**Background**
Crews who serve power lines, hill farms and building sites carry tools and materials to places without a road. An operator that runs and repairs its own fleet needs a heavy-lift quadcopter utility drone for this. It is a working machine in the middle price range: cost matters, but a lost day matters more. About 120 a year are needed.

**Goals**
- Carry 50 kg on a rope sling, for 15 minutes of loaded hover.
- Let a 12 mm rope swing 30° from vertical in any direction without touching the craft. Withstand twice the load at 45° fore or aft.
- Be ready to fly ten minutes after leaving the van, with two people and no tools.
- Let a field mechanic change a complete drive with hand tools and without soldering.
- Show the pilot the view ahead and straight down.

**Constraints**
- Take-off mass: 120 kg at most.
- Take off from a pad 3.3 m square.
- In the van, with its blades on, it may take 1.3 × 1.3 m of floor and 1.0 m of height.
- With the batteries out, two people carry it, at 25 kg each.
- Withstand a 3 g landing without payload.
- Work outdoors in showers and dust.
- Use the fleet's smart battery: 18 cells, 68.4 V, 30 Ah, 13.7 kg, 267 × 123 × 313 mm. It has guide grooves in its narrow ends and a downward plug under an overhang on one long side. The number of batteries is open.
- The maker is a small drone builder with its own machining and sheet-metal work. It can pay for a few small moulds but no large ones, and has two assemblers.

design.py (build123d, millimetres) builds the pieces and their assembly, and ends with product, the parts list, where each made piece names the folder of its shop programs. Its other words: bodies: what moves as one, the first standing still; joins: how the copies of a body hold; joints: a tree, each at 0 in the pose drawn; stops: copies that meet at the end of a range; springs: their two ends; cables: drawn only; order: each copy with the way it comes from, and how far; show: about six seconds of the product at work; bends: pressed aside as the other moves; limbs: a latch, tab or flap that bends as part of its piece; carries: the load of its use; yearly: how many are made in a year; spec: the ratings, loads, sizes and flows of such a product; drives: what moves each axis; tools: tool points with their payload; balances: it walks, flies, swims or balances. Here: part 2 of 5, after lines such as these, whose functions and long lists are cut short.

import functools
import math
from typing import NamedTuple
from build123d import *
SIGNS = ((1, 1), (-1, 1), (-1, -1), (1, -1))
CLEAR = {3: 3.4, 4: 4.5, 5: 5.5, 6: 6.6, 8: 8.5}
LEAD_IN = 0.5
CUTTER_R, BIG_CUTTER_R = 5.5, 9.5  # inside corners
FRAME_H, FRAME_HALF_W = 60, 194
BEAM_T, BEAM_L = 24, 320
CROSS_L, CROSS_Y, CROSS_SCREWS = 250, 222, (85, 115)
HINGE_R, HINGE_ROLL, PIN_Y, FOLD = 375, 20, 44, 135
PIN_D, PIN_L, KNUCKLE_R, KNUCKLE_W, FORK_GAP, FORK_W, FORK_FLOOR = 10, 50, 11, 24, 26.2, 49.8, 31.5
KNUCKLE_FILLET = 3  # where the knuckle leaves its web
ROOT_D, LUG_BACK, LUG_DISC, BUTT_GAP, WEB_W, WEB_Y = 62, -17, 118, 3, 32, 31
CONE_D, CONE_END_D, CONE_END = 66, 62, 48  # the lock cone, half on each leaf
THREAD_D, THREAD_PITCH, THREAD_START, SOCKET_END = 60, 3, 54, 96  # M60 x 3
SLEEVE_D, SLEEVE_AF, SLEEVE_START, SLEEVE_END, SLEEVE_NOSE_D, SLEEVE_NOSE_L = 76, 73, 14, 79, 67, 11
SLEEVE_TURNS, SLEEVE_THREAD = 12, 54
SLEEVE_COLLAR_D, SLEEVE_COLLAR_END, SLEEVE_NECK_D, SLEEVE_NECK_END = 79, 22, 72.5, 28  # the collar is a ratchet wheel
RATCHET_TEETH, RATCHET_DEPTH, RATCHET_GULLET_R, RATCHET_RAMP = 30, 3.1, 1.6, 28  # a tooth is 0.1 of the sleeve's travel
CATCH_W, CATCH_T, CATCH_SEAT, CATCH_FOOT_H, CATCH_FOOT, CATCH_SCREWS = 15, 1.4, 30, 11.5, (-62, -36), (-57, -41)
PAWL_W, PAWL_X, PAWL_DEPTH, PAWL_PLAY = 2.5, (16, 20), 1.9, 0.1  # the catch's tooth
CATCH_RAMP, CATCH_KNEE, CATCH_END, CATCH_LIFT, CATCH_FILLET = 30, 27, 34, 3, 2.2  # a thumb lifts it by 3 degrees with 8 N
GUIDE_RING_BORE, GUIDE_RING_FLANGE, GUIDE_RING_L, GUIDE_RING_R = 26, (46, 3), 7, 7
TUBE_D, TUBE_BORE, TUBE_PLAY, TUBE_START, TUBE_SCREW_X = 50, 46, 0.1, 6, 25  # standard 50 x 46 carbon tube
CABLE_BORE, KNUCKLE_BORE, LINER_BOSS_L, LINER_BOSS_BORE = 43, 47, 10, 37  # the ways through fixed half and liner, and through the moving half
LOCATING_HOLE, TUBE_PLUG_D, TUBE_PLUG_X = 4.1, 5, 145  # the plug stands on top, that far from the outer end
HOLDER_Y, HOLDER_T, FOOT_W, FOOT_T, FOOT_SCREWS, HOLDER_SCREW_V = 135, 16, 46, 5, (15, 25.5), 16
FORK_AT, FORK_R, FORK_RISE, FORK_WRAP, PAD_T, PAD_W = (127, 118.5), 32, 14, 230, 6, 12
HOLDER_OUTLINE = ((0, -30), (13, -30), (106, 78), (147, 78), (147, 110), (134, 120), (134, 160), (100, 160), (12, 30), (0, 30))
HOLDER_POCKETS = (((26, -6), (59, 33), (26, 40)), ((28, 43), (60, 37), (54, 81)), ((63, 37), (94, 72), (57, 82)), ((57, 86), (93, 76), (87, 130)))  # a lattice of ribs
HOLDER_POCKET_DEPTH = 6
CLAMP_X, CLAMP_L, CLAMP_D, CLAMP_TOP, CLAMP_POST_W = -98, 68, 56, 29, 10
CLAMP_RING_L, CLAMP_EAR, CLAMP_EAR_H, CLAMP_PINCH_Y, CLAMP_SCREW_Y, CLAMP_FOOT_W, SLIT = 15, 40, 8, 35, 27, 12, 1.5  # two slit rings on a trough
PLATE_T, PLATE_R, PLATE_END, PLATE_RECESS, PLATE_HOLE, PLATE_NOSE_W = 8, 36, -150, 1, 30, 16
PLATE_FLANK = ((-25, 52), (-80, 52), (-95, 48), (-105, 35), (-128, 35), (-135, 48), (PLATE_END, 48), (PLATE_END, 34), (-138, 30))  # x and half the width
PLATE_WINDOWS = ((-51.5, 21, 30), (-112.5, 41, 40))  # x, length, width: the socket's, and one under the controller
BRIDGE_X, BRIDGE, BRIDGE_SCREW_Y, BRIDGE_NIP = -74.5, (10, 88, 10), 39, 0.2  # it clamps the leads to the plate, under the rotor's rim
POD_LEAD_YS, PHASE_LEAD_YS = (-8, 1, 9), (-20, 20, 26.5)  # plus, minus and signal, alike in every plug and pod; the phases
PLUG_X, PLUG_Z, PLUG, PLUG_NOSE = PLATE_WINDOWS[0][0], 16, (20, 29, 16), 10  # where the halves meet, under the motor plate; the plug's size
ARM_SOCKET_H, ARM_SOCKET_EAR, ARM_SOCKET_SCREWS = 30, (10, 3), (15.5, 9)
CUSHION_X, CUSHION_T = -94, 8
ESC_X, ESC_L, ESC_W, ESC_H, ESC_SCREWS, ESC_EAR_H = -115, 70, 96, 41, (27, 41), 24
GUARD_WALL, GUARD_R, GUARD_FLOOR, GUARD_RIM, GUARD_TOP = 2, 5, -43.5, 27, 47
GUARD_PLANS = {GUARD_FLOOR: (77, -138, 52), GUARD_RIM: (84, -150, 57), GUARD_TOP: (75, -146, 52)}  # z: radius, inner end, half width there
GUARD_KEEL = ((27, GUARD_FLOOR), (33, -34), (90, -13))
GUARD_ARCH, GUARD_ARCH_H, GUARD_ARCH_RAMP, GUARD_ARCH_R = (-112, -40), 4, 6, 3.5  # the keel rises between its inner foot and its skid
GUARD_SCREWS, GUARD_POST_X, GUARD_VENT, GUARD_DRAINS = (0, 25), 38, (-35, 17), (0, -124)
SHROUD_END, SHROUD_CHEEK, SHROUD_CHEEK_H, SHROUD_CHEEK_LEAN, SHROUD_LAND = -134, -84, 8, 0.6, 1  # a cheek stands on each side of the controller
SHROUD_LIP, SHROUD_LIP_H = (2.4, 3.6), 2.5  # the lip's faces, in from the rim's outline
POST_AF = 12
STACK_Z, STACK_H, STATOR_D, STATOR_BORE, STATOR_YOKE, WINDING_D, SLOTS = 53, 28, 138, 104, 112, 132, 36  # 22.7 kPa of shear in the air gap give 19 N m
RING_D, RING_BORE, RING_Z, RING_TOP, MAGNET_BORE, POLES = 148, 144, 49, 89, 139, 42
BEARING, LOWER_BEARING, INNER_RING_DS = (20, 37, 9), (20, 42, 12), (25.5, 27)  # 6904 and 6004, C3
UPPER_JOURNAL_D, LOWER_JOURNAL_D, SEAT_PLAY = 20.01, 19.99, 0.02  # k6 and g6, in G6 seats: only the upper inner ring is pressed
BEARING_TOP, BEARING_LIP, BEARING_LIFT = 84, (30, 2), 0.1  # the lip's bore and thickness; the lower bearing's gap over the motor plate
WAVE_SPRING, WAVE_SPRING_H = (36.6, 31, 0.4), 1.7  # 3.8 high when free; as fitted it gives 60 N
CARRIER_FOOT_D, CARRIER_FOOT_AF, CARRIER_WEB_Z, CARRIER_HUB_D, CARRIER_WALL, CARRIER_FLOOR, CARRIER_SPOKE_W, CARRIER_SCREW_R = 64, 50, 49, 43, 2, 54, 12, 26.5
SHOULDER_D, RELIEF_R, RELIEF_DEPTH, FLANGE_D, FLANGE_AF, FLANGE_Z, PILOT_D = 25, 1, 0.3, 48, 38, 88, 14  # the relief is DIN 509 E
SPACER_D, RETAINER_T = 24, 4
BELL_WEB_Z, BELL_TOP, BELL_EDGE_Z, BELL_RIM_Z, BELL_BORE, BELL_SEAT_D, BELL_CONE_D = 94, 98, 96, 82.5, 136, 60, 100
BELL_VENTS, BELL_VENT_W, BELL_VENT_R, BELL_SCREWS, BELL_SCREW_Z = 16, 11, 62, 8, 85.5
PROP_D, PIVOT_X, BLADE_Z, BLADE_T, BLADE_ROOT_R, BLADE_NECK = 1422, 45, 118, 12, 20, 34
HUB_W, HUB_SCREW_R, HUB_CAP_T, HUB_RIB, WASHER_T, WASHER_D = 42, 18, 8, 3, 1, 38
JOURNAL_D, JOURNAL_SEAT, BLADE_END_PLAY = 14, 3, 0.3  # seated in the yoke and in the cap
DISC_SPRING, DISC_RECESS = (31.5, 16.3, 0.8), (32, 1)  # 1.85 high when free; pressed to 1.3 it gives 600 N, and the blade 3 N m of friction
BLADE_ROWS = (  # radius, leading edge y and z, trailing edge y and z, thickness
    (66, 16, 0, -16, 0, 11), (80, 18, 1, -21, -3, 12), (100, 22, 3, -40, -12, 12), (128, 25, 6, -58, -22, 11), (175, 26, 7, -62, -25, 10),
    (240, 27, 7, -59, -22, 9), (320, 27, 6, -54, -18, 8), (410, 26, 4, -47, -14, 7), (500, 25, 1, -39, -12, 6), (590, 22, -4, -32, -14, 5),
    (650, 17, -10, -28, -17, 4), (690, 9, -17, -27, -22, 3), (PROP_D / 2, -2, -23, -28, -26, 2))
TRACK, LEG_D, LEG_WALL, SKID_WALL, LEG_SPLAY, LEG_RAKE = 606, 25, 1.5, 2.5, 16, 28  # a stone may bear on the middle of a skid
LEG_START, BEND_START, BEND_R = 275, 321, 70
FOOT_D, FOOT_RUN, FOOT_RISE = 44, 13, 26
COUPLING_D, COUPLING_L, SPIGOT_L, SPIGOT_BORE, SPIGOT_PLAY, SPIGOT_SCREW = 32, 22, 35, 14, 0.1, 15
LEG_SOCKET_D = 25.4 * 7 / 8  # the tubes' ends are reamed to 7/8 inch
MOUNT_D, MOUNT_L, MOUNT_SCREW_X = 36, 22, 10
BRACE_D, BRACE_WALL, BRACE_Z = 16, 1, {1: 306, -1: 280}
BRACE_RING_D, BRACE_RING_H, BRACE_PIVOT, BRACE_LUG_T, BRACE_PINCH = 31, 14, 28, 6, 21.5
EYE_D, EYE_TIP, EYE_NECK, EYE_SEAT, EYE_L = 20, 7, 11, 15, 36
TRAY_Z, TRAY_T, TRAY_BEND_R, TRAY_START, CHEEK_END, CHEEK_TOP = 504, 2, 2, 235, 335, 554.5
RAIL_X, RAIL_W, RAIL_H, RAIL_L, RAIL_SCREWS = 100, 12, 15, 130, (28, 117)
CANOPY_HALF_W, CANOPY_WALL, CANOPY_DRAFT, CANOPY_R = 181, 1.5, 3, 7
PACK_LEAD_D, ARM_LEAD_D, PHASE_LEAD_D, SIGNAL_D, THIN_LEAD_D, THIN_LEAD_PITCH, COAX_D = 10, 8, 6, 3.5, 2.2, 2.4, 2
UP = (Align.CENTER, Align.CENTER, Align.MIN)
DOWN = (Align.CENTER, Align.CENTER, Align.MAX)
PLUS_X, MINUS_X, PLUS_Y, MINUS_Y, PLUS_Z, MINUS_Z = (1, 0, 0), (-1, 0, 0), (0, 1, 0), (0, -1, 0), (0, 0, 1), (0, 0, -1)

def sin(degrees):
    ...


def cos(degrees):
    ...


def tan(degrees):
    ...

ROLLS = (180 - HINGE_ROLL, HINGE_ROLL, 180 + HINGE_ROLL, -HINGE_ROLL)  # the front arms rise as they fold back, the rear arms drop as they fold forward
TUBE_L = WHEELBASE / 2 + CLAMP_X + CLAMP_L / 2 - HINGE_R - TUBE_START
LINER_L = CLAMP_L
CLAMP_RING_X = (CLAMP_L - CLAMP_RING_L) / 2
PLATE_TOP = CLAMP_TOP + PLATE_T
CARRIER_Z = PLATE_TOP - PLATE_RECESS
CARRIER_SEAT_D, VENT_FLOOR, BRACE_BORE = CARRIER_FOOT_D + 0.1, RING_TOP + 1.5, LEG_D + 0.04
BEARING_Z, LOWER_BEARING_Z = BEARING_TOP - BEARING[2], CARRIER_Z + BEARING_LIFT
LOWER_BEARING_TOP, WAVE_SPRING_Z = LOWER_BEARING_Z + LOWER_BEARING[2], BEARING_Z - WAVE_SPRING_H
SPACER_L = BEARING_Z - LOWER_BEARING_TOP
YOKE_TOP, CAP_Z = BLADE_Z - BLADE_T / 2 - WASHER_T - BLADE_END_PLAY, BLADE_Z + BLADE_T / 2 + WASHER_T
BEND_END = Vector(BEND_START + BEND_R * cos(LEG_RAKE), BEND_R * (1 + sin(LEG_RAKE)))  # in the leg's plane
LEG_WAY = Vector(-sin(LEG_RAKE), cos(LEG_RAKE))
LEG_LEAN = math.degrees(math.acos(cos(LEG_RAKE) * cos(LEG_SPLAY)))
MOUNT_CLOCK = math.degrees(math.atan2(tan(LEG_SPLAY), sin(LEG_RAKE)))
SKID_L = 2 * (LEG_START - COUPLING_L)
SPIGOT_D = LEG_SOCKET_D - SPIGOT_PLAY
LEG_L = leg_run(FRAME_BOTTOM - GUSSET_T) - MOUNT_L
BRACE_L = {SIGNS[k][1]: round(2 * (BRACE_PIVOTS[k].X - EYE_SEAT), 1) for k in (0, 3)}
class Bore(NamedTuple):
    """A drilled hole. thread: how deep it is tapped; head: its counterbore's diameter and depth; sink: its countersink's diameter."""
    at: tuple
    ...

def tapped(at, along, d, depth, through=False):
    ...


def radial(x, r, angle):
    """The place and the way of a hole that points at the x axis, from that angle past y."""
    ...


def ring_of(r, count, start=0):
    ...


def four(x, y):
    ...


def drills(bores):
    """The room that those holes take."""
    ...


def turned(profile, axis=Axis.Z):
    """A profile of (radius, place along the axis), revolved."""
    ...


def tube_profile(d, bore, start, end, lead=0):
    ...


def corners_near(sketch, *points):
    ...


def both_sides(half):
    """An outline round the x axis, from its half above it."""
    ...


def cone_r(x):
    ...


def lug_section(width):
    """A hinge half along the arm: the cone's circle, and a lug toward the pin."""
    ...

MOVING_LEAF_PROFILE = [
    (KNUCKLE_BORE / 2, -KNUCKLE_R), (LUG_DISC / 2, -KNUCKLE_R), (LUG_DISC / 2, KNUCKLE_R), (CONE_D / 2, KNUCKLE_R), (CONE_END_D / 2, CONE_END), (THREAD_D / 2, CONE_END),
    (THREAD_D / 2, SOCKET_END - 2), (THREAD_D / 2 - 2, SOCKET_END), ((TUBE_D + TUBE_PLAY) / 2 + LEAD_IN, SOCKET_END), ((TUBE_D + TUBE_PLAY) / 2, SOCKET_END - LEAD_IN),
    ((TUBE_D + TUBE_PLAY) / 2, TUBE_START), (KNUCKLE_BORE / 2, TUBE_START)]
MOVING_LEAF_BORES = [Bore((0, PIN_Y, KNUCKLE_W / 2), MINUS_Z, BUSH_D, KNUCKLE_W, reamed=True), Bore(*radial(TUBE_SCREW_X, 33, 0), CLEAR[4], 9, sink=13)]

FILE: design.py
def moving_leaf_side():
    """The moving half, seen along the pin."""
    with BuildSketch() as side:
        Polygon((BUTT_GAP, 0), (THREAD_START, 0), (THREAD_START, -CONE_D), (SOCKET_END + 1, -CONE_D), (SOCKET_END + 1, PIN_Y), (BUTT_GAP, PIN_Y), align=None)
        with Locations((0, PIN_Y)):
            Circle(KNUCKLE_R)
        fillet(corners_near(side, (THREAD_START, 0), (BUTT_GAP, PIN_Y - KNUCKLE_R)), CUTTER_R)
    return side.sketch


def make_moving_leaf():
    """The hinge half on the tube: a knuckle, the other half shell, and the thread of the lock sleeve."""
    with BuildPart() as leaf:
        add(turned(MOVING_LEAF_PROFILE, Axis.X))
        add(drills(MOVING_LEAF_BORES), mode=Mode.SUBTRACT)
        extrude(Plane.YZ * lug_section(WEB_W), LUG_DISC, PLUS_X, both=True, mode=Mode.INTERSECT)
        extrude(moving_leaf_side(), CONE_D, both=True, mode=Mode.INTERSECT)
        with BuildSketch(Plane.YZ) as sides:
            with Locations((WEB_Y + CONE_D / 2, 0)):
                Rectangle(CONE_D, CONE_D)
                Rectangle(CONE_D, KNUCKLE_W, mode=Mode.SUBTRACT)
            fillet(corners_near(sides, (WEB_Y, KNUCKLE_W / 2), (WEB_Y, -KNUCKLE_W / 2)), KNUCKLE_FILLET)
        extrude(amount=CONE_END, both=True, mode=Mode.SUBTRACT)
    return leaf.part


SLEEVE_PROFILE = [
    (cone_r(SLEEVE_START) + 0.8, SLEEVE_START), (SLEEVE_COLLAR_D / 2 - 1, SLEEVE_START), (SLEEVE_COLLAR_D / 2, SLEEVE_START + 1), (SLEEVE_COLLAR_D / 2, SLEEVE_COLLAR_END),
    (SLEEVE_NECK_D / 2, SLEEVE_COLLAR_END), (SLEEVE_NECK_D / 2, SLEEVE_NECK_END), (SLEEVE_D / 2, SLEEVE_NECK_END), (SLEEVE_D / 2, SLEEVE_END - SLEEVE_NOSE_L), (SLEEVE_NOSE_D / 2, SLEEVE_END),
    (THREAD_D / 2, SLEEVE_END), (THREAD_D / 2, SLEEVE_THREAD), (cone_r(SLEEVE_THREAD), SLEEVE_THREAD), (cone_r(SLEEVE_START + 0.8), SLEEVE_START + 0.8)]


def ratchet_gaps():
    """The gaps between the collar's teeth. Each has a square flank, which meets the catch when the sleeve tries to unscrew, and a ramp."""
    flank, out = -PAWL_W / 2 - PAWL_PLAY, SLEEVE_COLLAR_D / 2 + 0.3
    root = SLEEVE_COLLAR_D / 2 - RATCHET_DEPTH - RATCHET_GULLET_R * (tan(45 + RATCHET_RAMP / 2) - 1)  # where flank and ramp would meet
    with BuildSketch() as gap:
        Polygon((root, flank), (out, flank), (out, flank + (out - root) / tan(RATCHET_RAMP)), align=None)
        fillet(corners_near(gap, (root, flank)), RATCHET_GULLET_R)
    with BuildSketch() as gaps:
        with PolarLocations(0, RATCHET_TEETH, 180):
            add(gap.sketch)
    return gaps.sketch


def make_lock_sleeve():
    """Screwed home, its cone wedges the two half shells together. It turns freely while the pod is lifted."""
    with BuildPart() as sleeve:
        add(turned(SLEEVE_PROFILE, Axis.X))
        with BuildSketch(Plane.YZ.offset(SLEEVE_NECK_END)):
            Circle(SLEEVE_D)
            RegularPolygon(SLEEVE_AF / 2, 6, major_radius=False, mode=Mode.SUBTRACT)
        extrude(amount=SLEEVE_END, mode=Mode.SUBTRACT)
        extrude(Plane.YZ.offset(SLEEVE_START) * ratchet_gaps(), SLEEVE_COLLAR_END - SLEEVE_START, PLUS_X, mode=Mode.SUBTRACT)
    return sleeve.part


CATCH_TOP = CATCH_SEAT + CATCH_FOOT_H
CATCH_UNDER = CATCH_TOP - CATCH_T
CATCH_BORES = [Bore(*radial(x, CATCH_TOP, 180), CLEAR[4], CATCH_FOOT_H) for x in CATCH_SCREWS]


def catch_side(pawl=True):
    """The catch, seen along the pin: foot, leaf and thumb tab, with or without the tooth."""
    (start, root), rise, tip = CATCH_FOOT, (CATCH_END - CATCH_KNEE) * tan(CATCH_RAMP), SLEEVE_COLLAR_D / 2 - PAWL_DEPTH
    tooth = [(PAWL_X[0], CATCH_UNDER), (PAWL_X[0], tip), (PAWL_X[1], tip), (PAWL_X[1] + (CATCH_UNDER - tip) / tan(CATCH_RAMP), CATCH_UNDER)]
    corners = [(start, CATCH_SEAT), (root, CATCH_SEAT), (root, CATCH_UNDER), *tooth * pawl, (CATCH_KNEE, CATCH_UNDER), (CATCH_END, CATCH_UNDER + rise),
               (CATCH_END - 0.8, CATCH_TOP + rise), (CATCH_KNEE - 0.8, CATCH_TOP), (start, CATCH_TOP)]
    corners = [(x, -r) for x, r in corners]
    with BuildSketch() as side:
        Polygon(*reversed(corners), align=None)
        fillet(corners_near(side, corners[2], corners[-2], *[corners[3], corners[6]] * pawl), CATCH_FILLET)
    return side.sketch


def make_sleeve_catch():
    """A springy pawl on the fixed half. It clicks over the collar's teeth wherever the cone seats, and the sleeve can't turn back until a thumb lifts it.
    The square flank pushes it sideways, and so can't raise it."""
    with BuildPart() as catch:
        extrude(catch_side(pawl=False), CATCH_W / 2, both=True)
        extrude(catch_side(), PAWL_W / 2, both=True)
        add(drills(CATCH_BORES), mode=Mode.SUBTRACT)
    return catch.part


GUIDE_RING_D = CABLE_BORE + 0.08
GUIDE_RING_PROFILE = [
    (GUIDE_RING_BORE / 2 + 1.5, -GUIDE_RING_L), (GUIDE_RING_D / 2 - 1, -GUIDE_RING_L), (GUIDE_RING_D / 2, 1 - GUIDE_RING_L), (GUIDE_RING_D / 2, 0), (GUIDE_RING_FLANGE[0] / 2, 0),
    (GUIDE_RING_FLANGE[0] / 2, GUIDE_RING_FLANGE[1]), (GUIDE_RING_BORE / 2, GUIDE_RING_FLANGE[1]), (GUIDE_RING_BORE / 2, 1.5 - GUIDE_RING_L)]


def make_lead_guide():
    """A bell mouth on each side of the fold: the leads slide over it, and it keeps them from between the half shells."""
    with BuildPart() as guide:
        add(turned(GUIDE_RING_PROFILE))
        fillet(guide.edges().group_by(Axis.Z)[-1].sort_by(SortBy.RADIUS)[0], GUIDE_RING_R)
    return guide.part


LINER_SCREW_X = TUBE_SCREW_X - TUBE_START
TUBE_BORES = [
    # at the hinge, one hole for each way that it is rolled; at the pod, one straight down
    *(Bore(*radial(LINER_SCREW_X, TUBE_D / 2, roll), LOCATING_HOLE, 4) for roll in ROLLS), Bore(*radial(TUBE_L - LINER_L + LINER_SCREW_X, TUBE_D / 2, 270), LOCATING_HOLE, 4),
    Bore(*radial(TUBE_L - TUBE_PLUG_X, TUBE_D / 2, 90), TUBE_PLUG_D, 4)]


def make_arm_tube():
    with BuildPart() as tube:
        add(turned(tube_profile(TUBE_D, TUBE_BORE, 0, TUBE_L, 0.3), Axis.X))
        add(drills(TUBE_BORES), mode=Mode.SUBTRACT)
    return tube.part


LINER_BOSS = [(LINER_BOSS_BORE / 2 + step, LINER_SCREW_X + s * (LINER_BOSS_L / 2 + step)) for s, step in ((1, 3), (1, 0), (-1, 0), (-1, 3))]
LINER_PROFILE = [*tube_profile(TUBE_BORE - TUBE_PLAY, CABLE_BORE, 0, LINER_L, LEAD_IN), *LINER_BOSS]
LINER_BORES = [tapped(*radial(LINER_SCREW_X, TUBE_BORE / 2, 0), 4, 7, True)]


def make_tube_liner():
    """Bonded into each end of the carbon tube, against crushing; its thread takes the screw that locates the hinge or the pod."""
    with BuildPart() as liner:
        add(turned(LINER_PROFILE, Axis.X))
        add(drills(LINER_BORES), mode=Mode.SUBTRACT)
    return liner.part


HOLDER_BORES = [tapped((0, s * HOLDER_SCREW_V, 0), PLUS_X, 5, 17) for s in (1, -1)]


def make_arm_holder():
    with BuildPart() as holder:
        with BuildSketch() as outline:
            Polygon(*HOLDER_OUTLINE, align=None)
            fillet(corners_near(outline, HOLDER_OUTLINE[1], HOLDER_OUTLINE[2], HOLDER_OUTLINE[7], HOLDER_OUTLINE[8]), 12)
            fillet(corners_near(outline, HOLDER_OUTLINE[3], HOLDER_OUTLINE[6]), 4)
            with Locations(FORK_AT):
                Circle(FORK_R, mode=Mode.SUBTRACT)
        extrude(amount=HOLDER_T / 2, both=True)
        with BuildSketch(Plane.XY.offset(HOLDER_T / 2), Plane.XY.offset(HOLDER_POCKET_DEPTH - HOLDER_T / 2)) as pockets:
            for corners in HOLDER_POCKETS:
                Polygon(*corners, align=None)
            fillet(pockets.vertices(), 3.2)
        extrude(amount=-HOLDER_POCKET_DEPTH, mode=Mode.SUBTRACT)
        add(drills(HOLDER_BORES), mode=Mode.SUBTRACT)
    return holder.part


def make_holder_pad():
    """A rubber strip round the fork. Its mouth is 47 wide, so the 50 tube snaps in past its lips and stays."""
    with BuildPart() as pad:
        with BuildSketch(Plane.XZ.rotated((0, 0, 180 - FORK_WRAP / 2))):
            with Locations((FORK_R - PAD_T / 2, 0)):
                Rectangle(PAD_T, PAD_W)
        revolve(axis=Axis.Z, revolution_arc=FORK_WRAP)
    return pad.part


FOOT_BORES = [
    *(Bore((0, s * HOLDER_SCREW_V, 0), PLUS_Z, CLEAR[5], FOOT_T, sink=11.4) for s in (1, -1)),
    *(Bore((x, y, 0), PLUS_Z, CLEAR[5], FOOT_T) for x, y in four(*FOOT_SCREWS))]


def holder_foot_blank():
    with BuildPart() as foot:
        with BuildSketch():
            RectangleRounded(FOOT_W, FRAME_H, 5)
        extrude(amount=FOOT_T)
    return foot.part


def make_holder_foot():
    with BuildPart() as foot:
        add(holder_foot_blank())
        add(drills(FOOT_BORES), mode=Mode.SUBTRACT)
    return foot.part


# ---------------------------------------------------------------- pod and motor

GUARD_SEAT, CLAMP_FOOT_Z = GUARD_FLOOR + GUARD_WALL, GUARD_FLOOR + GUARD_ARCH_H + GUARD_WALL
CLAMP_SCREWS = four(CLAMP_RING_X, CLAMP_SCREW_Y)
CLAMP_BORES = [
    *(tapped((x, y, CLAMP_TOP), MINUS_Z, 5, 14) for x, y in CLAMP_SCREWS),
    *(Bore((s * CLAMP_RING_X, CLAMP_PINCH_Y, -CLAMP_EAR_H), PLUS_Z, CLEAR[5], CLAMP_EAR_H, through=False) for s in (1, -1)),
    *(tapped((s * CLAMP_RING_X, CLAMP_PINCH_Y, 0), PLUS_Z, 5, CLAMP_EAR_H, True) for s in (1, -1)),
    *(tapped((x, 0, CLAMP_FOOT_Z), PLUS_Z, 4, 8) for x in GUARD_SCREWS),
    # a screw through the tube into its liner stands the rotor upright and holds the pod on
    Bore((CLAMP_L / 2 - LINER_L + LINER_SCREW_X, 0, CLAMP_FOOT_Z), PLUS_Z, LOCATING_HOLE, -CLAMP_FOOT_Z - TUBE_D / 2 + 1, sink=9.2)]


def clamp_section():
    """The pod clamp's extruded outline: a ring with two posts for the motor plate, a gusseted ear, and a foot for the guard."""
    r, inner, outer, heel = CLAMP_D / 2, CLAMP_SCREW_Y - CLAMP_POST_W / 2, CLAMP_SCREW_Y + CLAMP_POST_W / 2, CLAMP_PINCH_Y - 4.5
    with BuildSketch() as section:
        Circle(r)
        Polygon((-inner, CLAMP_TOP), (-outer, CLAMP_TOP), (-outer, CLAMP_EAR_H), (1 - r, -CLAMP_EAR_H / 2), (-inner, 0), align=None)
        Polygon((inner, 0), (outer, 0), (outer, CLAMP_TOP), (inner, CLAMP_TOP), align=None)
        Rectangle(CLAMP_EAR, 2 * CLAMP_EAR_H, align=(Align.MIN, Align.CENTER))
        Polygon((0, 0), ((r - 0.5) * cos(45), (0.5 - r) * sin(45)), (heel, -CLAMP_EAR_H), align=None)
        Rectangle(CLAMP_FOOT_W, -CLAMP_FOOT_Z, align=(Align.CENTER, Align.MAX))
        fillet(corners_near(section, *((s * inner, math.sqrt(r * r - inner * inner)) for s in (1, -1)), *((s * CLAMP_FOOT_W / 2, -r) for s in (1, -1))), 2)
    return section.sketch


def make_pod_clamp():
    with BuildPart() as clamp:
        extrude(Plane.YZ * clamp_section(), CLAMP_L / 2, PLUS_X, both=True)
        add(turned(tube_profile(TUBE_D + TUBE_PLAY / 2, 0, -CLAMP_L, CLAMP_L), Axis.X), mode=Mode.SUBTRACT)
        with Locations((0, 0, -CLAMP_EAR_H)):
            Box(CLAMP_L - 2 * CLAMP_RING_L, 2 * CLAMP_EAR, CLAMP_D, align=UP, mode=Mode.SUBTRACT)
        Box(CLAMP_L, CLAMP_EAR, SLIT, align=(Align.CENTER, Align.MIN, Align.CENTER), mode=Mode.SUBTRACT)
        add(drills(CLAMP_BORES), mode=Mode.SUBTRACT)
    return clamp.part


CARRIER_SCREWS = ring_of(CARRIER_SCREW_R, 4, 45)
ARM_SOCKET_HOLES = [(ARM_SOCKET_SCREWS[0], s * ARM_SOCKET_SCREWS[1]) for s in (1, -1)]
MOTOR_PLATE_BORES = [
    *(Bore((CLAMP_X + x, y, PLATE_TOP), MINUS_Z, CLEAR[5], PLATE_T, sink=11.4) for x, y in CLAMP_SCREWS),
    *(Bore((x, y, CARRIER_Z), MINUS_Z, CLEAR[5], PLATE_T - PLATE_RECESS) for x, y in CARRIER_SCREWS),
    *(tapped((ESC_X + x, y, PLATE_TOP), MINUS_Z, 4, PLATE_T, True) for x, y in four(*ESC_SCREWS)),
    *(tapped((BRIDGE_X, s * BRIDGE_SCREW_Y, PLATE_TOP), MINUS_Z, 4, PLATE_T, True) for s in (1, -1)),
    *(tapped((PLUG_X + x, y, PLATE_TOP), MINUS_Z, 3, PLATE_T, True) for x, y in ARM_SOCKET_HOLES),
    Bore((GUARD_POST_X, 0, PLATE_TOP), MINUS_Z, CLEAR[6], PLATE_T)]

def make_motor_plate():
    """It is widest where the rotor's lift bends it most, at the clamp's outer ring."""
    with BuildPart() as plate:
        with BuildSketch(Plane.XY.offset(CLAMP_TOP)) as outline:
            Polygon(*both_sides([(GUARD_POST_X + PLATE_NOSE_W / 2, PLATE_NOSE_W / 2), (PLATE_R / 2, PLATE_R - 3), *PLATE_FLANK]), align=None)
            fillet(outline.vertices(), CUTTER_R)
            Circle(PLATE_HOLE / 2, mode=Mode.SUBTRACT)
            for (x, length, width), corner in zip(PLATE_WINDOWS, (CUTTER_R, BIG_CUTTER_R)):
                with Locations((x, 0)):
                    RectangleRounded(length, width, corner, mode=Mode.SUBTRACT)
        extrude(amount=PLATE_T)
        with Locations((0, 0, PLATE_TOP)):
            Hole(CARRIER_SEAT_D / 2, PLATE_RECESS)
        add(drills(MOTOR_PLATE_BORES), mode=Mode.SUBTRACT)
    return plate.part


BRIDGE_BORES = [Bore((0, s * BRIDGE_SCREW_Y, 0), PLUS_Z, CLEAR[4], BRIDGE[2]) for s in (1, -1)]
BRIDGE_WAYS = ((2 * PHASE_LEAD_YS[2] + PHASE_LEAD_D + 1, PHASE_LEAD_D - BRIDGE_NIP), (ARM_LEAD_D - 2 * POD_LEAD_YS[0] + 1, ARM_LEAD_D - BRIDGE_NIP))  # width and height


def make_lead_bridge():
    """Drawn with its ways up."""
    with BuildPart() as bridge:
        with BuildSketch():
            RectangleRounded(*BRIDGE[:2], 4)
        extrude(amount=BRIDGE[2])
        with Locations((0, 0, BRIDGE[2])):
            for width, height in BRIDGE_WAYS:
                Box(BRIDGE[0], width, height, align=DOWN, mode=Mode.SUBTRACT)
        add(drills(BRIDGE_BORES), mode=Mode.SUBTRACT)
    return bridge.part


def plug_section(inset):
    """The outline of the arm's plug and socket; inside it a cut corner keys the nose."""
    with BuildSketch() as section:
        RectangleRounded(PLUG[0] - 2 * inset, PLUG[1] - 2 * inset, CUTTER_R - inset)
        if inset:
            with Locations((PLUG[0] / 2 - inset, PLUG[1] / 2 - inset)):
                Rectangle(8, 8, rotation=45, mode=Mode.SUBTRACT)
    return section.sketch


def make_arm_plug():
    """An elbow plug on the arm's leads. It passes through the pod's clamp, and is then pushed up into the socket and drawn home by its screw."""
    with BuildPart() as plug:
        extrude(plug_section(0), PLUG[2], MINUS_Z)
        extrude(plug_section(1.6), PLUG_NOSE, PLUS_Z)
        Hole(CLEAR[4] / 2, PLUG[2])
    return plug.part


ARM_SOCKET_SEAT, PLUG_THREAD = PLATE_TOP - PLUG_Z, (PLUG_NOSE + 0.5, PLUG_NOSE + 12)


def make_arm_socket():
    """An elbow socket on the controller's leads. It hangs through the motor plate, with its mouth down, out of the rain."""
    with BuildPart() as socket:
        extrude(plug_section(0), ARM_SOCKET_H, PLUS_Z)
        with BuildSketch(Plane.XY.offset(ARM_SOCKET_SEAT)):
            RectangleRounded(PLUG[0] / 2 + ARM_SOCKET_EAR[0], PLUG[1], 3, align=(Align.MIN, Align.CENTER))
            with Locations(*ARM_SOCKET_HOLES):
                Circle(CLEAR[3] / 2, mode=Mode.SUBTRACT)
        extrude(amount=ARM_SOCKET_EAR[1])
        extrude(plug_section(1.5), PLUG_THREAD[0], PLUS_Z, mode=Mode.SUBTRACT)
        Cylinder(2, PLUG_THREAD[1], align=UP, mode=Mode.SUBTRACT)
    return socket.part


PLUG_LEAD_Z = PLUG_Z - PLUG[2] / 2


def make_plug_cushion():
    """Slipped over the leads behind the arm's plug and squeezed into the liner, it keeps them still and the rain out of the tube."""
    low, _, high = POD_LEAD_YS
    with BuildPart() as cushion:
        with BuildSketch():
            Circle(CABLE_BORE / 2 + 1)
            with Locations(((low + high) / 2, PLUG_LEAD_Z)):
                SlotCenterToCenter(high - low, ARM_LEAD_D, mode=Mode.SUBTRACT)
                Rectangle(1, CABLE_BORE, align=(Align.CENTER, Align.MIN), mode=Mode.SUBTRACT)
        extrude(amount=CUSHION_T)
    return cushion.part


POST_L = CLAMP_TOP - GUARD_SEAT
POST_BORES = [tapped((0, 0, POST_L), MINUS_Z, 6, 14), tapped((0, 0, 0), PLUS_Z, 4, 10)]


def make_guard_post():
    """Carries the guard's outer end, and takes a knock on it into the motor plate."""
    with BuildPart() as post:
        with BuildSketch():
            RegularPolygon(POST_AF / 2, 6, major_radius=False)
        extrude(amount=POST_L)
        add(drills(POST_BORES), mode=Mode.SUBTRACT)
    return post.part


def make_speed_controller():
    with BuildPart() as case:
        with BuildSketch():
            RectangleRounded(ESC_L, ESC_W, 6)
        extrude(amount=ESC_H - 9)
        chamfer(case.faces().sort_by(Axis.Z)[-1].edges(), 4)
        with BuildSketch(Plane.XY.offset(ESC_EAR_H - 6)):  # the seam under the lid
            Rectangle(2 * ESC_L, 2 * ESC_W)
            RectangleRounded(ESC_L - 3, ESC_W - 3, 4.5, mode=Mode.SUBTRACT)
        extrude(amount=1.5, mode=Mode.SUBTRACT)
        with GridLocations(0, 8, 1, 7):
            Box(ESC_L - 18, 3, ESC_H - 3, align=UP)  # fins in the rotor's wash
        with Locations(*((x, y, 0) for x, y in four(ESC_L / 2 - 8, ESC_W / 2 - 17))):
            Cylinder(5, ESC_H, align=UP)  # posts, which guard them
        with Locations((-ESC_L / 2, 0, 6)):
            Box(3, 76, 4, align=UP)  # status light
        with Locations((-ESC_L / 2, 0, 0)):  # three capped service ports under it
            Box(9, 52, PLATE_T - 1, align=(Align.MIN, Align.CENTER, Align.MAX))
            with Locations(*((0, 17 * n, -1) for n in (-1, 0, 1))):
                Cylinder(5, 6, rotation=(0, 90, 0))
        with Locations(*((x, y, ESC_H) for x, y in four(*ESC_SCREWS))):
            CounterBoreHole(CLEAR[4] / 2, 4.2, ESC_H - ESC_EAR_H, ESC_H)
    return case.part


def guard_plan(z, inset):
    """The guard's outline at one of its three levels."""
    r, end, half = GUARD_PLANS[z]
    corner = 12
    centre = Vector(end + corner, half - corner)
    way = math.degrees(math.atan2(centre.Y, centre.X) - math.acos((r - corner) / centre.length))
    side = Vector(cos(way), sin(way))
    a, b, c = side * (r - inset), centre + side * (corner - inset), centre - Vector(corner - inset, 0)
    m = centre + (side - Vector(1, 0)).normalized() * (corner - inset)
    flip = lambda p: Vector(p.X, -p.Y)
    edges = [Edge.make_three_point_arc(flip(a), (r - inset, 0), a), Edge.make_line(a, b), Edge.make_three_point_arc(b, m, c), Edge.make_line(c, flip(c)),
             Edge.make_three_point_arc(flip(c), flip(m), flip(b)), Edge.make_line(flip(b), flip(a))]
    return Face(Wire(edges)).moved(Location((0, 0, z)))


def keel_arch(inset):
    (start, end), run, top = GUARD_ARCH, GUARD_ARCH_RAMP, GUARD_FLOOR + GUARD_ARCH_H
    with BuildSketch() as arch:
        Polygon((start - run, GUARD_FLOOR - GUARD_ARCH_H), (end + run, GUARD_FLOOR - GUARD_ARCH_H), (end - run, top), (start + run, top), align=None)
        fillet(arch.vertices().group_by(Axis.Y)[-1], GUARD_R)
        if inset:
            offset(amount=inset)
    return arch.sketch


@functools.cache
def bowl_body(inset):
    (y0, z0), (y1, z1), (y2, z2) = GUARD_KEEL
    half = [(y0 - inset * 0.55, z0 + inset), (y1 - inset * 0.7, z1 + inset * 0.8), (y2, z2 + inset * 1.06), (y2, GUARD_TOP)]
    with BuildPart() as body:
        loft([guard_plan(GUARD_FLOOR, inset), guard_plan(GUARD_RIM, inset)], ruled=True)
        with BuildSketch(Plane.YZ):
            Polygon(*half, *((-y, z) for y, z in reversed(half)), align=None)
        extrude(amount=-2 * PLATE_END, both=True, mode=Mode.INTERSECT)
        fillet([e for e in body.edges() if e.center().Z < GUARD_RIM - 0.1], GUARD_R - inset)
        extrude(Plane.XZ * keel_arch(inset), y2, both=True, mode=Mode.SUBTRACT)
        fillet(body.edges(Select.NEW), GUARD_ARCH_R - inset)
    return body.part


GUARD_SCREW_SEATS = [*((CLAMP_X + x, 0, GUARD_FLOOR + GUARD_ARCH_H) for x in GUARD_SCREWS), (GUARD_POST_X, 0, GUARD_FLOOR)]


@functools.cache
def bowl_openings():
    """The notch for the tube, the screw holes and the drains."""
    r = TUBE_D / 2 + 1.5
    with BuildPart() as openings:
        with BuildSketch(Plane.YZ.offset(PLATE_END - 5)):
            with BuildLine():
                arc = CenterArc((0, 0), r, 183, 174)
                Polyline(arc @ 1, (r + GUARD_TOP * tan(3), GUARD_TOP), (-r - GUARD_TOP * tan(3), GUARD_TOP), arc @ 0)
            make_face()
        extrude(amount=24)
        with Locations(*GUARD_SCREW_SEATS):
            Cylinder(CLEAR[4] / 2, GUARD_WALL + 1, align=UP)
        with Locations(*((x, 0, GUARD_FLOOR) for x in GUARD_DRAINS)):
            Cylinder(4, GUARD_WALL + 1, align=UP)
    return openings.part


BOWL_BORES = [Bore((GUARD_VENT[0], s * 80, GUARD_VENT[1]), (0, -s, 0), 9, 14) for s in (1, -1)]


def guard_bowl_blank():
    with BuildPart() as bowl:
        add(bowl_body(0))
        add(bowl_body(GUARD_WALL), mode=Mode.SUBTRACT)
        add(bowl_openings(), mode=Mode.SUBTRACT)
    return bowl.part


def make_guard_bowl():
    with BuildPart() as bowl:
        add(guard_bowl_blank())
        add(drills(BOWL_BORES), mode=Mode.SUBTRACT)
    return bowl.part


SHROUD_TOP = GUARD_TOP + SHROUD_CHEEK_H


@functools.cache
def shroud_hollow():
    """The room inside the shroud, its lip and its cheeks."""
    rim = lambda inset, rise: guard_plan(GUARD_RIM, inset).moved(Location((0, 0, rise)))
    top = guard_plan(GUARD_TOP, GUARD_WALL + SHROUD_CHEEK_LEAN).moved(Location((0, 0, SHROUD_CHEEK_H)))
    with BuildPart() as hollow:
        loft([rim(SHROUD_LIP[1] - 0.2, -SHROUD_LIP_H), rim(SHROUD_LIP[1] + 0.2, 4), guard_plan(GUARD_TOP, GUARD_WALL), top], ruled=True)
    return hollow.part


def shroud_side():
    """The shroud, seen from the side: it rises to its cheeks, and is open at its inner end, round the speed controller."""
    low, out = GUARD_RIM - SHROUD_LIP_H, -PLATE_END
    with BuildSketch() as side:
        Polygon((SHROUD_END + 0.2, low), (out, low), (out, GUARD_TOP), (SHROUD_CHEEK + 4, GUARD_TOP), (SHROUD_CHEEK, SHROUD_TOP), (SHROUD_END + 2, SHROUD_TOP), (SHROUD_END, GUARD_RIM), align=None)
    return side.sketch


def make_guard_shroud():
    """Its lip drops into the guard's rim and locates it for the glue."""
    with BuildPart() as shroud:
        loft([guard_plan(GUARD_RIM, 0), guard_plan(GUARD_RIM, 0.02).moved(Location((0, 0, SHROUD_LAND))), guard_plan(GUARD_TOP, 0), guard_plan(GUARD_TOP, SHROUD_CHEEK_LEAN).moved(Location((0, 0, SHROUD_CHEEK_H)))], ruled=True)
        extrude(guard_plan(GUARD_RIM, SHROUD_LIP[0]), SHROUD_LIP_H, MINUS_Z)
        add(shroud_hollow(), mode=Mode.SUBTRACT)
        extrude(Plane.XZ * shroud_side(), ESC_W, both=True, mode=Mode.INTERSECT)
    return shroud.part


STACK_TOP = STACK_Z + STACK_H
UPPER_SEAT_R, LOWER_SEAT_R, LIP_R, LIP_Z = (BEARING[1] + SEAT_PLAY) / 2, (LOWER_BEARING[1] + SEAT_PLAY) / 2, BEARING_LIP[0] / 2, WAVE_SPRING_Z - BEARING_LIP[1]
# The lower bearing locates the rotor: its outer ring is bonded with retaining compound, up to a shoulder that takes the lift, and the motor plate shuts it in.
# The upper bearing's outer ring is greased and floats on a wave spring, which pushes the same way as the lift.
CARRIER_LOWER_SEAT = [
    (LOWER_SEAT_R + LEAD_IN, CARRIER_Z), (LOWER_SEAT_R, CARRIER_Z + LEAD_IN), (LOWER_SEAT_R, LOWER_BEARING_TOP), (BEARING[1] / 2, LOWER_BEARING_TOP), (BEARING[1] / 2, LIP_Z), (LIP_R, LIP_Z)]
CARRIER_UPPER_SEAT = [(UPPER_SEAT_R + LEAD_IN, BEARING_TOP), (UPPER_SEAT_R, BEARING_TOP - LEAD_IN), (UPPER_SEAT_R, WAVE_SPRING_Z), (LIP_R, WAVE_SPRING_Z)]
CARRIER_OUTSIDE = [
    (CARRIER_FOOT_D / 2 - LEAD_IN, CARRIER_Z), (CARRIER_FOOT_D / 2, CARRIER_Z + LEAD_IN), (CARRIER_FOOT_D / 2, CARRIER_WEB_Z), (STATOR_BORE / 2 + 2, CARRIER_WEB_Z), (STATOR_BORE / 2 + 2, STACK_Z),
    (STATOR_BORE / 2 - 0.03, STACK_Z), (STATOR_BORE / 2 - 0.03, STACK_TOP - LEAD_IN), (STATOR_BORE / 2 - LEAD_IN, STACK_TOP), (CARRIER_HUB_D / 2, STACK_TOP), (CARRIER_HUB_D / 2, BEARING_TOP)]
CARRIER_BORES = [tapped((x, y, CARRIER_Z), PLUS_Z, 5, 11) for x, y in CARRIER_SCREWS]


def make_stator_carrier():
    inside = STATOR_BORE / 2 - CARRIER_WALL
    with BuildPart() as carrier:
        add(turned([*CARRIER_OUTSIDE, *CARRIER_UPPER_SEAT, *reversed(CARRIER_LOWER_SEAT)]))
        with BuildSketch(Plane.XY.offset(CARRIER_Z)):
            Circle(CARRIER_FOOT_D)
            Rectangle(CARRIER_FOOT_AF, CARRIER_FOOT_AF, mode=Mode.SUBTRACT)
        extrude(amount=CARRIER_WEB_Z - CARRIER_Z, mode=Mode.SUBTRACT)
        with BuildSketch(Plane.XY.offset(CARRIER_FLOOR)):
            Circle(inside)
            Circle(CARRIER_HUB_D / 2, mode=Mode.SUBTRACT)
        extrude(amount=STACK_H, mode=Mode.SUBTRACT)
        with BuildSketch(Plane.XY.offset(CARRIER_FLOOR)) as windows:
            Circle(inside - 0.5)
            Rectangle(CARRIER_FOOT_AF + 1, CARRIER_FOOT_AF + 1, mode=Mode.SUBTRACT)
            with PolarLocations(0, 2, 45, 180):
                Rectangle(STATOR_BORE, CARRIER_SPOKE_W, mode=Mode.SUBTRACT)
            fillet(windows.vertices(), CUTTER_R)
        extrude(amount=CARRIER_WEB_Z - CARRIER_FLOOR, mode=Mode.SUBTRACT)
        add(drills(CARRIER_BORES), mode=Mode.SUBTRACT)
    return carrier.part


def make_wave_spring():
    """As fitted: three crests on the carrier's lip, and three under the bearing."""
    outside, inside, thickness = WAVE_SPRING
    swing = (WAVE_SPRING_H - thickness) / 2
    wave = lambda d: Edge.make_spline([(d / 2 * cos(a), d / 2 * sin(a), swing * (1 + cos(3 * a))) for a in range(0, 360, 10)], periodic=True)
    with BuildPart() as spring:
        extrude(Face.make_surface_from_curves(wave(inside), wave(outside)), thickness, PLUS_Z)
    return spring.part


def make_stator_stack():
    with BuildPart() as stack:
        with BuildSketch(Plane.XY.offset(STACK_Z)):
            Circle(STATOR_YOKE / 2)
            with PolarLocations(STATOR_YOKE / 2 - 1, SLOTS):
                Rectangle(STATOR_D, 5, align=(Align.MIN, Align.CENTER))
            Circle(STATOR_D / 2, mode=Mode.INTERSECT)
            Circle(STATOR_BORE / 2, mode=Mode.SUBTRACT)
        extrude(amount=STACK_H)
    return stack.part


def make_stator_windings():
    with BuildPart() as windings:
        add(turned([(STATOR_YOKE / 2 - 1, STACK_Z - 2), (STATOR_YOKE / 2 + 1, STACK_Z - 4), (WINDING_D / 2 - 2, STACK_Z - 4), (WINDING_D / 2, STACK_Z - 2),
                    (WINDING_D / 2, STACK_TOP + 2), (WINDING_D / 2 - 2, STACK_TOP + 4), (STATOR_YOKE / 2 + 1, STACK_TOP + 4), (STATOR_YOKE / 2 - 1, STACK_TOP + 2)]))
        add(make_stator_stack(), mode=Mode.SUBTRACT)
        with Locations((0, 0, STACK_Z - 4)):
            with PolarLocations(STATOR_YOKE / 2 + 1.5, SLOTS, 180 / SLOTS):
                Box(12, 1, STACK_H + 8, align=(Align.MIN, Align.CENTER, Align.MIN), mode=Mode.SUBTRACT)
    return windings.part


BELL_SCREW_WAYS = [((x * RING_D / 2, y * RING_D / 2, BELL_SCREW_Z), (-x, -y, 0)) for x, y in ring_of(1, BELL_SCREWS, 180 / BELL_SCREWS)]


def make_magnet_ring():
    with BuildPart() as ring:
        with BuildSketch(Plane.XY.offset(STACK_Z)):
            Circle(RING_D / 2)
            Circle(MAGNET_BORE / 2, mode=Mode.SUBTRACT)
            with PolarLocations(MAGNET_BORE / 2, POLES):
                Rectangle(4, 1.5, mode=Mode.SUBTRACT)
        extrude(amount=STACK_H)
        add(turned(tube_profile(RING_D, RING_BORE, RING_Z, RING_TOP)))
        add(drills([Bore(at, way, CLEAR[3], 3) for at, way in BELL_SCREW_WAYS]), mode=Mode.SUBTRACT)
    return ring.part


HUB_SCREWS = ring_of(HUB_SCREW_R, 4, 45)
BELL_PROFILE = [
    (PILOT_D / 2, BELL_WEB_Z + LEAD_IN), (PILOT_D / 2 + LEAD_IN, BELL_WEB_Z), (BELL_BORE / 2, BELL_WEB_Z), (BELL_BORE / 2, BELL_RIM_Z), (RING_BORE / 2 - LEAD_IN, BELL_RIM_Z), (RING_BORE / 2 - 0.02, BELL_RIM_Z + LEAD_IN), (RING_BORE / 2 - 0.02, RING_TOP),
    (RING_D / 2, RING_TOP), (RING_D / 2, BELL_EDGE_Z - 1), (RING_D / 2 - 1, BELL_EDGE_Z), (BELL_CONE_D / 2, BELL_EDGE_Z), (BELL_SEAT_D / 2, BELL_TOP), (PILOT_D / 2, BELL_TOP)]
BELL_BORES = [
    *(Bore((x, y, BELL_TOP), MINUS_Z, CLEAR[6], BELL_TOP - BELL_WEB_Z) for x, y in HUB_SCREWS),
    *(tapped(tuple(Vector(at) + Vector(way) * (RING_D - RING_BORE) / 2), way, 3, 4.5, True) for at, way in BELL_SCREW_WAYS)]


def make_motor_bell():
    with BuildPart() as bell:
        add(turned(BELL_PROFILE))
        with BuildSketch(Plane.XY.offset(VENT_FLOOR)):  # the vents pump the cooling air
            with PolarLocations(BELL_VENT_R + 15, BELL_VENTS, 180 / BELL_VENTS):
                SlotOverall(30, BELL_VENT_W)
        extrude(amount=BELL_TOP - RING_TOP, mode=Mode.SUBTRACT)
        add(drills(BELL_BORES), mode=Mode.SUBTRACT)
    return bell.part


SHAFT_END, RELIEF_FLOOR, RELIEF_START = LOWER_BEARING_Z + 0.5, BEARING[0] / 2 - RELIEF_DEPTH, BEARING_TOP - 1.75
SHAFT_PROFILE = [
    (0, SHAFT_END), (BEARING[0] / 2 - 1, SHAFT_END), (LOWER_JOURNAL_D / 2, SHAFT_END + 1), (LOWER_JOURNAL_D / 2, BEARING_Z - 1), (UPPER_JOURNAL_D / 2, BEARING_Z),
    (UPPER_JOURNAL_D / 2, RELIEF_START), (RELIEF_FLOOR, RELIEF_START + 0.5), (RELIEF_FLOOR, BEARING_TOP), (SHOULDER_D / 2, BEARING_TOP), (SHOULDER_D / 2, FLANGE_Z),
    (FLANGE_D / 2, FLANGE_Z), (FLANGE_D / 2, BELL_WEB_Z), (PILOT_D / 2 - 0.02, BELL_WEB_Z), (PILOT_D / 2 - 0.02, BELL_TOP + 3 - LEAD_IN), (PILOT_D / 2 - LEAD_IN, BELL_TOP + 3), (0, BELL_TOP + 3)]
SHAFT_BORES = [tapped((0, 0, SHAFT_END), PLUS_Z, 8, 18), *(tapped((x, y, BELL_WEB_Z), MINUS_Z, 6, BELL_WEB_Z - FLANGE_Z, True) for x, y in HUB_SCREWS)]


def make_motor_shaft():
    """Quenched and tempered as bought. It goes in with the bell on it, and is 19 into the upper bearing before the magnets reach the stack;
    a jacking stud in its end then lets it down against their pull, and draws it home."""
    with BuildPart() as shaft:
        with BuildSketch(Plane.XZ) as half:
            Polygon(*SHAFT_PROFILE, align=None)
            fillet(corners_near(half, (RELIEF_FLOOR, BEARING_TOP), (SHOULDER_D / 2, FLANGE_Z)), RELIEF_R)
        revolve(axis=Axis.Z)
        Box(FLANGE_AF, FLANGE_AF, 2 * BELL_TOP, align=UP, mode=Mode.INTERSECT)
        add(drills(SHAFT_BORES), mode=Mode.SUBTRACT)
    return shaft.part


SPACER_PROFILE = tube_profile(SPACER_D, BEARING[0] + 0.1, 0, SPACER_L)
RETAINER_PROFILE = tube_profile(SHOULDER_D, CLEAR[8], 0, RETAINER_T, 0.3)


def make_bearing_spacer():
    with BuildPart() as spacer:
        add(turned(SPACER_PROFILE))
    return spacer.part


def make_shaft_retainer():
    """Clamps the inner rings with 9 kN, from 15 N m on its screw, and takes the rotor's lift."""
    with BuildPart() as retainer:
        add(turned(RETAINER_PROFILE))
    return retainer.part


# ---------------------------------------------------------------- propeller

HUB_SCREW_Z, DISC_SEAT = BELL_TOP + 8, YOKE_TOP - DISC_RECESS[1]
JOURNAL_Z = DISC_SEAT - JOURNAL_SEAT
YOKE_BORES = [
    Bore((0, 0, YOKE_TOP + HUB_RIB), MINUS_Z, PILOT_D, YOKE_TOP + HUB_RIB - BELL_TOP, reamed=True),
    *(Bore((x, y, YOKE_TOP + HUB_RIB), MINUS_Z, CLEAR[6], YOKE_TOP + HUB_RIB - BELL_TOP, head=(11, YOKE_TOP + HUB_RIB - HUB_SCREW_Z)) for x, y in HUB_SCREWS),
    *(tapped((s * PIVOT_X, 0, YOKE_TOP), MINUS_Z, 8, YOKE_TOP - BELL_TOP, True)._replace(head=(JOURNAL_D, YOKE_TOP - JOURNAL_Z)) for s in (1, -1))]


def make_hub_yoke():
    """The rib between the blades' roots stops each blade at a right angle."""
    stop = PIVOT_X - BLADE_NECK / 2
    with BuildPart() as yoke:
        with BuildSketch(Plane.XY.offset(BELL_TOP)):
            SlotCenterToCenter(2 * PIVOT_X, WASHER_D)
            Polygon(*((sx * x, sy * y) for sx, sy in SIGNS for x, y in ((PIVOT_X, WASHER_D / 2), (stop, HUB_W / 2))[::sx * sy]), align=None)
        extrude(amount=YOKE_TOP - BELL_TOP)
        with BuildSketch(Plane.XY.offset(YOKE_TOP)):
            Rectangle(2 * stop, HUB_W)
            with GridLocations(2 * PIVOT_X, 0, 2, 1):
                Circle(BLADE_ROOT_R + 1, mode=Mode.SUBTRACT)
        extrude(amount=HUB_RIB)
        with Locations(*((s * PIVOT_X, 0, YOKE_TOP) for s in (1, -1))):
            Hole(DISC_RECESS[0] / 2, DISC_RECESS[1])
        add(drills(YOKE_BORES), mode=Mode.SUBTRACT)
    return yoke.part


CAP_BORES = [Bore((s * PIVOT_X, 0, HUB_CAP_T), MINUS_Z, CLEAR[8], HUB_CAP_T, head=(JOURNAL_D, JOURNAL_SEAT)) for s in (1, -1)]


def make_hub_cap():
    """Its seats go over the journals, which are then in double shear; it ties the two blades' pulls together."""
    with BuildPart() as cap:
        with BuildSketch():
            SlotCenterToCenter(2 * PIVOT_X, WASHER_D)
            SlotOverall(50, 20, mode=Mode.SUBTRACT)
        extrude(amount=HUB_CAP_T)
        add(drills(CAP_BORES), mode=Mode.SUBTRACT)
    return cap.part


def make_disc_spring():
    """As fitted, with its rim up against the lower washer."""
    outside, inside, thickness = DISC_SPRING
    height = DISC_RECESS[1] + BLADE_END_PLAY
    with BuildPart() as disc:
        add(turned([(inside / 2, 0), (outside / 2, height - thickness), (outside / 2, height), (inside / 2, thickness)]))
    return disc.part


JOURNAL_PROFILE = tube_profile(JOURNAL_D - 0.04, CLEAR[8], 0, CAP_Z + JOURNAL_SEAT - JOURNAL_Z, 0.3)


def make_blade_journal():
    with BuildPart() as journal:
        add(turned(JOURNAL_PROFILE))
    return journal.part


def aerofoil(r, lead_y, lead_z, trail_y, trail_z, thick):
    """One section of a blade, from the trailing edge over the nose and back."""
    lead, trail = Vector(r - PIVOT_X, lead_y, lead_z), Vector(r - PIVOT_X, trail_y, trail_z)
    chord = trail - lead
    up = chord.cross(Vector(1, 0, 0)).normalized()
    camber = 0.03 * chord.length * (r > BLADE_ROWS[1][0])
    shape = ((1, 0.05), (0.75, 0.27), (0.5, 0.44), (0.28, 0.5), (0.1, 0.39), (0.02, 0.19))
    at = lambda f, h: lead + chord * f + up * (h * thick + camber * 4 * f * (1 - f))
    points = [*(at(f, h) for f, h in shape), lead, *(at(f, -h) for f, h in reversed(shape))]
    return Face(Wire([Edge.make_spline(points), Edge.make_line(points[-1], points[0])]))


@functools.cache
def make_ccw_blade():
    with BuildPart() as blade:
        loft([aerofoil(*row) for row in BLADE_ROWS])
        with BuildSketch():
            Circle(BLADE_ROOT_R)
            Rectangle(27, BLADE_NECK, align=(Align.MIN, Align.CENTER))
        extrude(amount=BLADE_T / 2, both=True)
        Hole(JOURNAL_D / 2 + 0.1)
    return blade.part


def make_cw_blade():
    with BuildPart() as blade:
        add(mirror(make_ccw_blade(), Plane.XZ, mode=Mode.PRIVATE))
    return blade.part


# ---------------------------------------------------------------- landing gear

def leg_path(start, run):
    with BuildLine() as path:
        Line((start, 0), (BEND_START, 0))
        CenterArc((BEND_START, BEND_R), BEND_R, -90, 90 + LEG_RAKE)
        Line(BEND_END, BEND_END + LEG_WAY * run)
    return path.wire()


def bent_tube(d, bore, start, run):
    with BuildPart() as tube:
        with BuildSketch(Plane.YZ.offset(start)):
            Circle(d / 2)
            if bore:
                Circle(bore / 2, mode=Mode.SUBTRACT)
        sweep(path=leg_path(start, run))
    return tube.part


def tube_socket(at, along):
    return Bore(tuple(at), tuple(along), LEG_SOCKET_D, SPIGOT_L + 1, False, reamed=True)


LEG_HOLES = [Vector(LEG_START + SPIGOT_SCREW, 0), BEND_END + LEG_WAY * (LEG_L - SPIGOT_SCREW)]
LEG_SOCKETS = [tube_socket((LEG_START, 0, 0), PLUS_X), tube_socket(BEND_END + LEG_WAY * LEG_L, -LEG_WAY)]


def make_leg():
    with BuildPart() as leg:
        add(bent_tube(LEG_D, LEG_D - 2 * LEG_WALL, LEG_START, LEG_L))
        with Locations(*LEG_HOLES):
            Cylinder(CLEAR[4] / 2, 2 * LEG_D, mode=Mode.SUBTRACT)
        add(drills(LEG_SOCKETS), mode=Mode.SUBTRACT)
    return leg.part


def make_foot_sleeve():
    return bent_tube(FOOT_D, LEG_D, BEND_START - FOOT_RUN, FOOT_RISE)


SKID_BORES = [
    *(tube_socket((s * SKID_L / 2, 0, 0), (-s, 0, 0)) for s in (1, -1)),
    *(Bore((s * (SKID_L / 2 - SPIGOT_SCREW), 0, LEG_D / 2), MINUS_Z, CLEAR[4], 3) for s in (1, -1))]


def make_skid():
    with BuildPart() as skid:
        add(turned(tube_profile(LEG_D, LEG_D - 2 * SKID_WALL, -SKID_L / 2, SKID_L / 2), Axis.X))
        add(drills(SKID_BORES), mode=Mode.SUBTRACT)
    return skid.part


COUPLING_HALF = [(COUPLING_D / 2, COUPLING_L / 2 - 1), (COUPLING_D / 2 - 1, COUPLING_L / 2), (SPIGOT_D / 2, COUPLING_L / 2), (SPIGOT_D / 2, COUPLING_L / 2 + SPIGOT_L - 1),
                 (SPIGOT_D / 2 - 1, COUPLING_L / 2 + SPIGOT_L), (SPIGOT_BORE / 2, COUPLING_L / 2 + SPIGOT_L)]
COUPLING_PROFILE = [*((r, -s) for r, s in reversed(COUPLING_HALF)), *COUPLING_HALF]
COUPLING_BORES = [tapped((s * (COUPLING_L / 2 + SPIGOT_SCREW), 0, SPIGOT_D / 2), MINUS_Z, 4, 6, True) for s in (1, -1)]


def make_skid_coupling():
    with BuildPart() as coupling:
        add(turned(COUPLING_PROFILE, Axis.X))
        add(drills(COUPLING_BORES), mode=Mode.SUBTRACT)
    return coupling.part


MOUNT_FACE = Plane((0, 0, MOUNT_L), PLUS_X, (0, sin(LEG_LEAN), cos(LEG_LEAN)))
MOUNT_TOP = MOUNT_L + 12
MOUNT_PROFILE = [(SPIGOT_BORE / 2, -SPIGOT_L), (SPIGOT_D / 2 - 1, -SPIGOT_L), (SPIGOT_D / 2, 1 - SPIGOT_L), (SPIGOT_D / 2, 0), (LEG_D / 2 + 1, 0), (MOUNT_D / 2, 7),
                 (MOUNT_D / 2, MOUNT_TOP), (0, MOUNT_TOP), (0, -8), (SPIGOT_BORE / 2, -8)]
MOUNT_BORES = [
    *(tapped((s * MOUNT_SCREW_X, 0, MOUNT_L), tuple(-MOUNT_FACE.z_dir), 6, 13.5) for s in (1, -1)),
    *(tapped((s * cos(MOUNT_CLOCK) * SPIGOT_D / 2, sin(MOUNT_CLOCK) * SPIGOT_D / 2, -SPIGOT_SCREW), (-s * cos(MOUNT_CLOCK), -sin(MOUNT_CLOCK), 0), 4, 6, True) for s in (1, -1))]


def make_leg_mount():
    with BuildPart() as mount:
        add(turned(MOUNT_PROFILE))
        split(bisect_by=MOUNT_FACE, keep=Keep.BOTTOM)
        add(drills(MOUNT_BORES), mode=Mode.SUBTRACT)
    return mount.part


BRACE_EAR = 6.5

BRACE_CLAMP_BORES = [
    Bore((BRACE_PIVOT, BRACE_LUG_T, 0), MINUS_Y, CLEAR[5], BRACE_LUG_T),
    Bore((-BRACE_PINCH, BRACE_EAR, 0), MINUS_Y, CLEAR[4], BRACE_EAR, through=False), tapped((-BRACE_PINCH, 0, 0), MINUS_Y, 4, BRACE_EAR, True)]


def make_brace_clamp():
    with BuildPart() as clamp:
        with BuildSketch() as outline:
            Circle(BRACE_RING_D / 2)
            Rectangle(BRACE_PIVOT + EYE_TIP, BRACE_LUG_T, align=(Align.MIN, Align.MIN))
            Rectangle(BRACE_PINCH + 5, 2 * BRACE_EAR, align=(Align.MAX, Align.CENTER))
            fillet(outline.vertices().filter_by(lambda v: abs(math.hypot(v.X, v.Y) - BRACE_RING_D / 2) < 0.01), 3.2)
            Circle(BRACE_BORE / 2, mode=Mode.SUBTRACT)
            Rectangle(BRACE_PINCH + 5, SLIT, align=(Align.MAX, Align.CENTER), mode=Mode.SUBTRACT)
        extrude(amount=BRACE_RING_H / 2, both=True)
        add(drills(BRACE_CLAMP_BORES), mode=Mode.SUBTRACT)
    return clamp.part


BRACE_EYE_PROFILE = [(0, -EYE_TIP), (EYE_D / 2 - 2, -EYE_TIP), (EYE_D / 2, 2 - EYE_TIP), (EYE_D / 2, EYE_L - LEAD_IN), (EYE_D / 2 - LEAD_IN, EYE_L),
                     (BRACE_D / 2 + 0.05, EYE_L), (BRACE_D / 2 + 0.05, EYE_SEAT), (0, EYE_SEAT)]
BRACE_EYE_BORES = [tapped((0, 0, 0), MINUS_Z, 5, EYE_D / 2, True)]


def make_brace_eye():
    with BuildPart() as eye:
        add(turned(BRACE_EYE_PROFILE, Axis.X))
        with Locations((EYE_NECK, 0, 0)):
            Box(EYE_L, EYE_D, EYE_D, align=(Align.MAX, Align.CENTER, Align.MIN), mode=Mode.SUBTRACT)
        add(drills(BRACE_EYE_BORES), mode=Mode.SUBTRACT)
    return eye.part


def plain_tube(d, bore, length, axis=Axis.Z, start=0):
    with BuildPart() as tube:
        add(turned(tube_profile(d, bore, start, start + length), axis))
    return tube.part


def make_front_brace():
    return plain_tube(BRACE_D, BRACE_D - 2 * BRACE_WALL, BRACE_L[1], Axis.X, -BRACE_L[1] / 2)


def make_rear_brace():
    return plain_tube(BRACE_D, BRACE_D - 2 * BRACE_WALL, BRACE_L[-1], Axis.X, -BRACE_L[-1] / 2)


# ---------------------------------------------------------------- bays and canopies; the tail's pieces are drawn toward +y, like the nose's

RAIL_START = CROSS_Y + BEAM_T / 2
RAIL_BORES = [tapped((0, 0, 0), PLUS_Y, 6, 17), *(tapped((0, y, RAIL_H / 2), MINUS_Z, 4, 8) for y in RAIL_SCREWS)]


def make_tray_rail():
    with BuildPart() as rail:
        Box(RAIL_W, RAIL_L, RAIL_H, align=(Align.CENTER, Align.MIN, Align.CENTER))
        add(drills(RAIL_BORES), mode=Mode.SUBTRACT)
    return rail.part


WALL_ANGLE = 90 + CANOPY_DRAFT
BEND_OUT = TRAY_BEND_R + TRAY_T
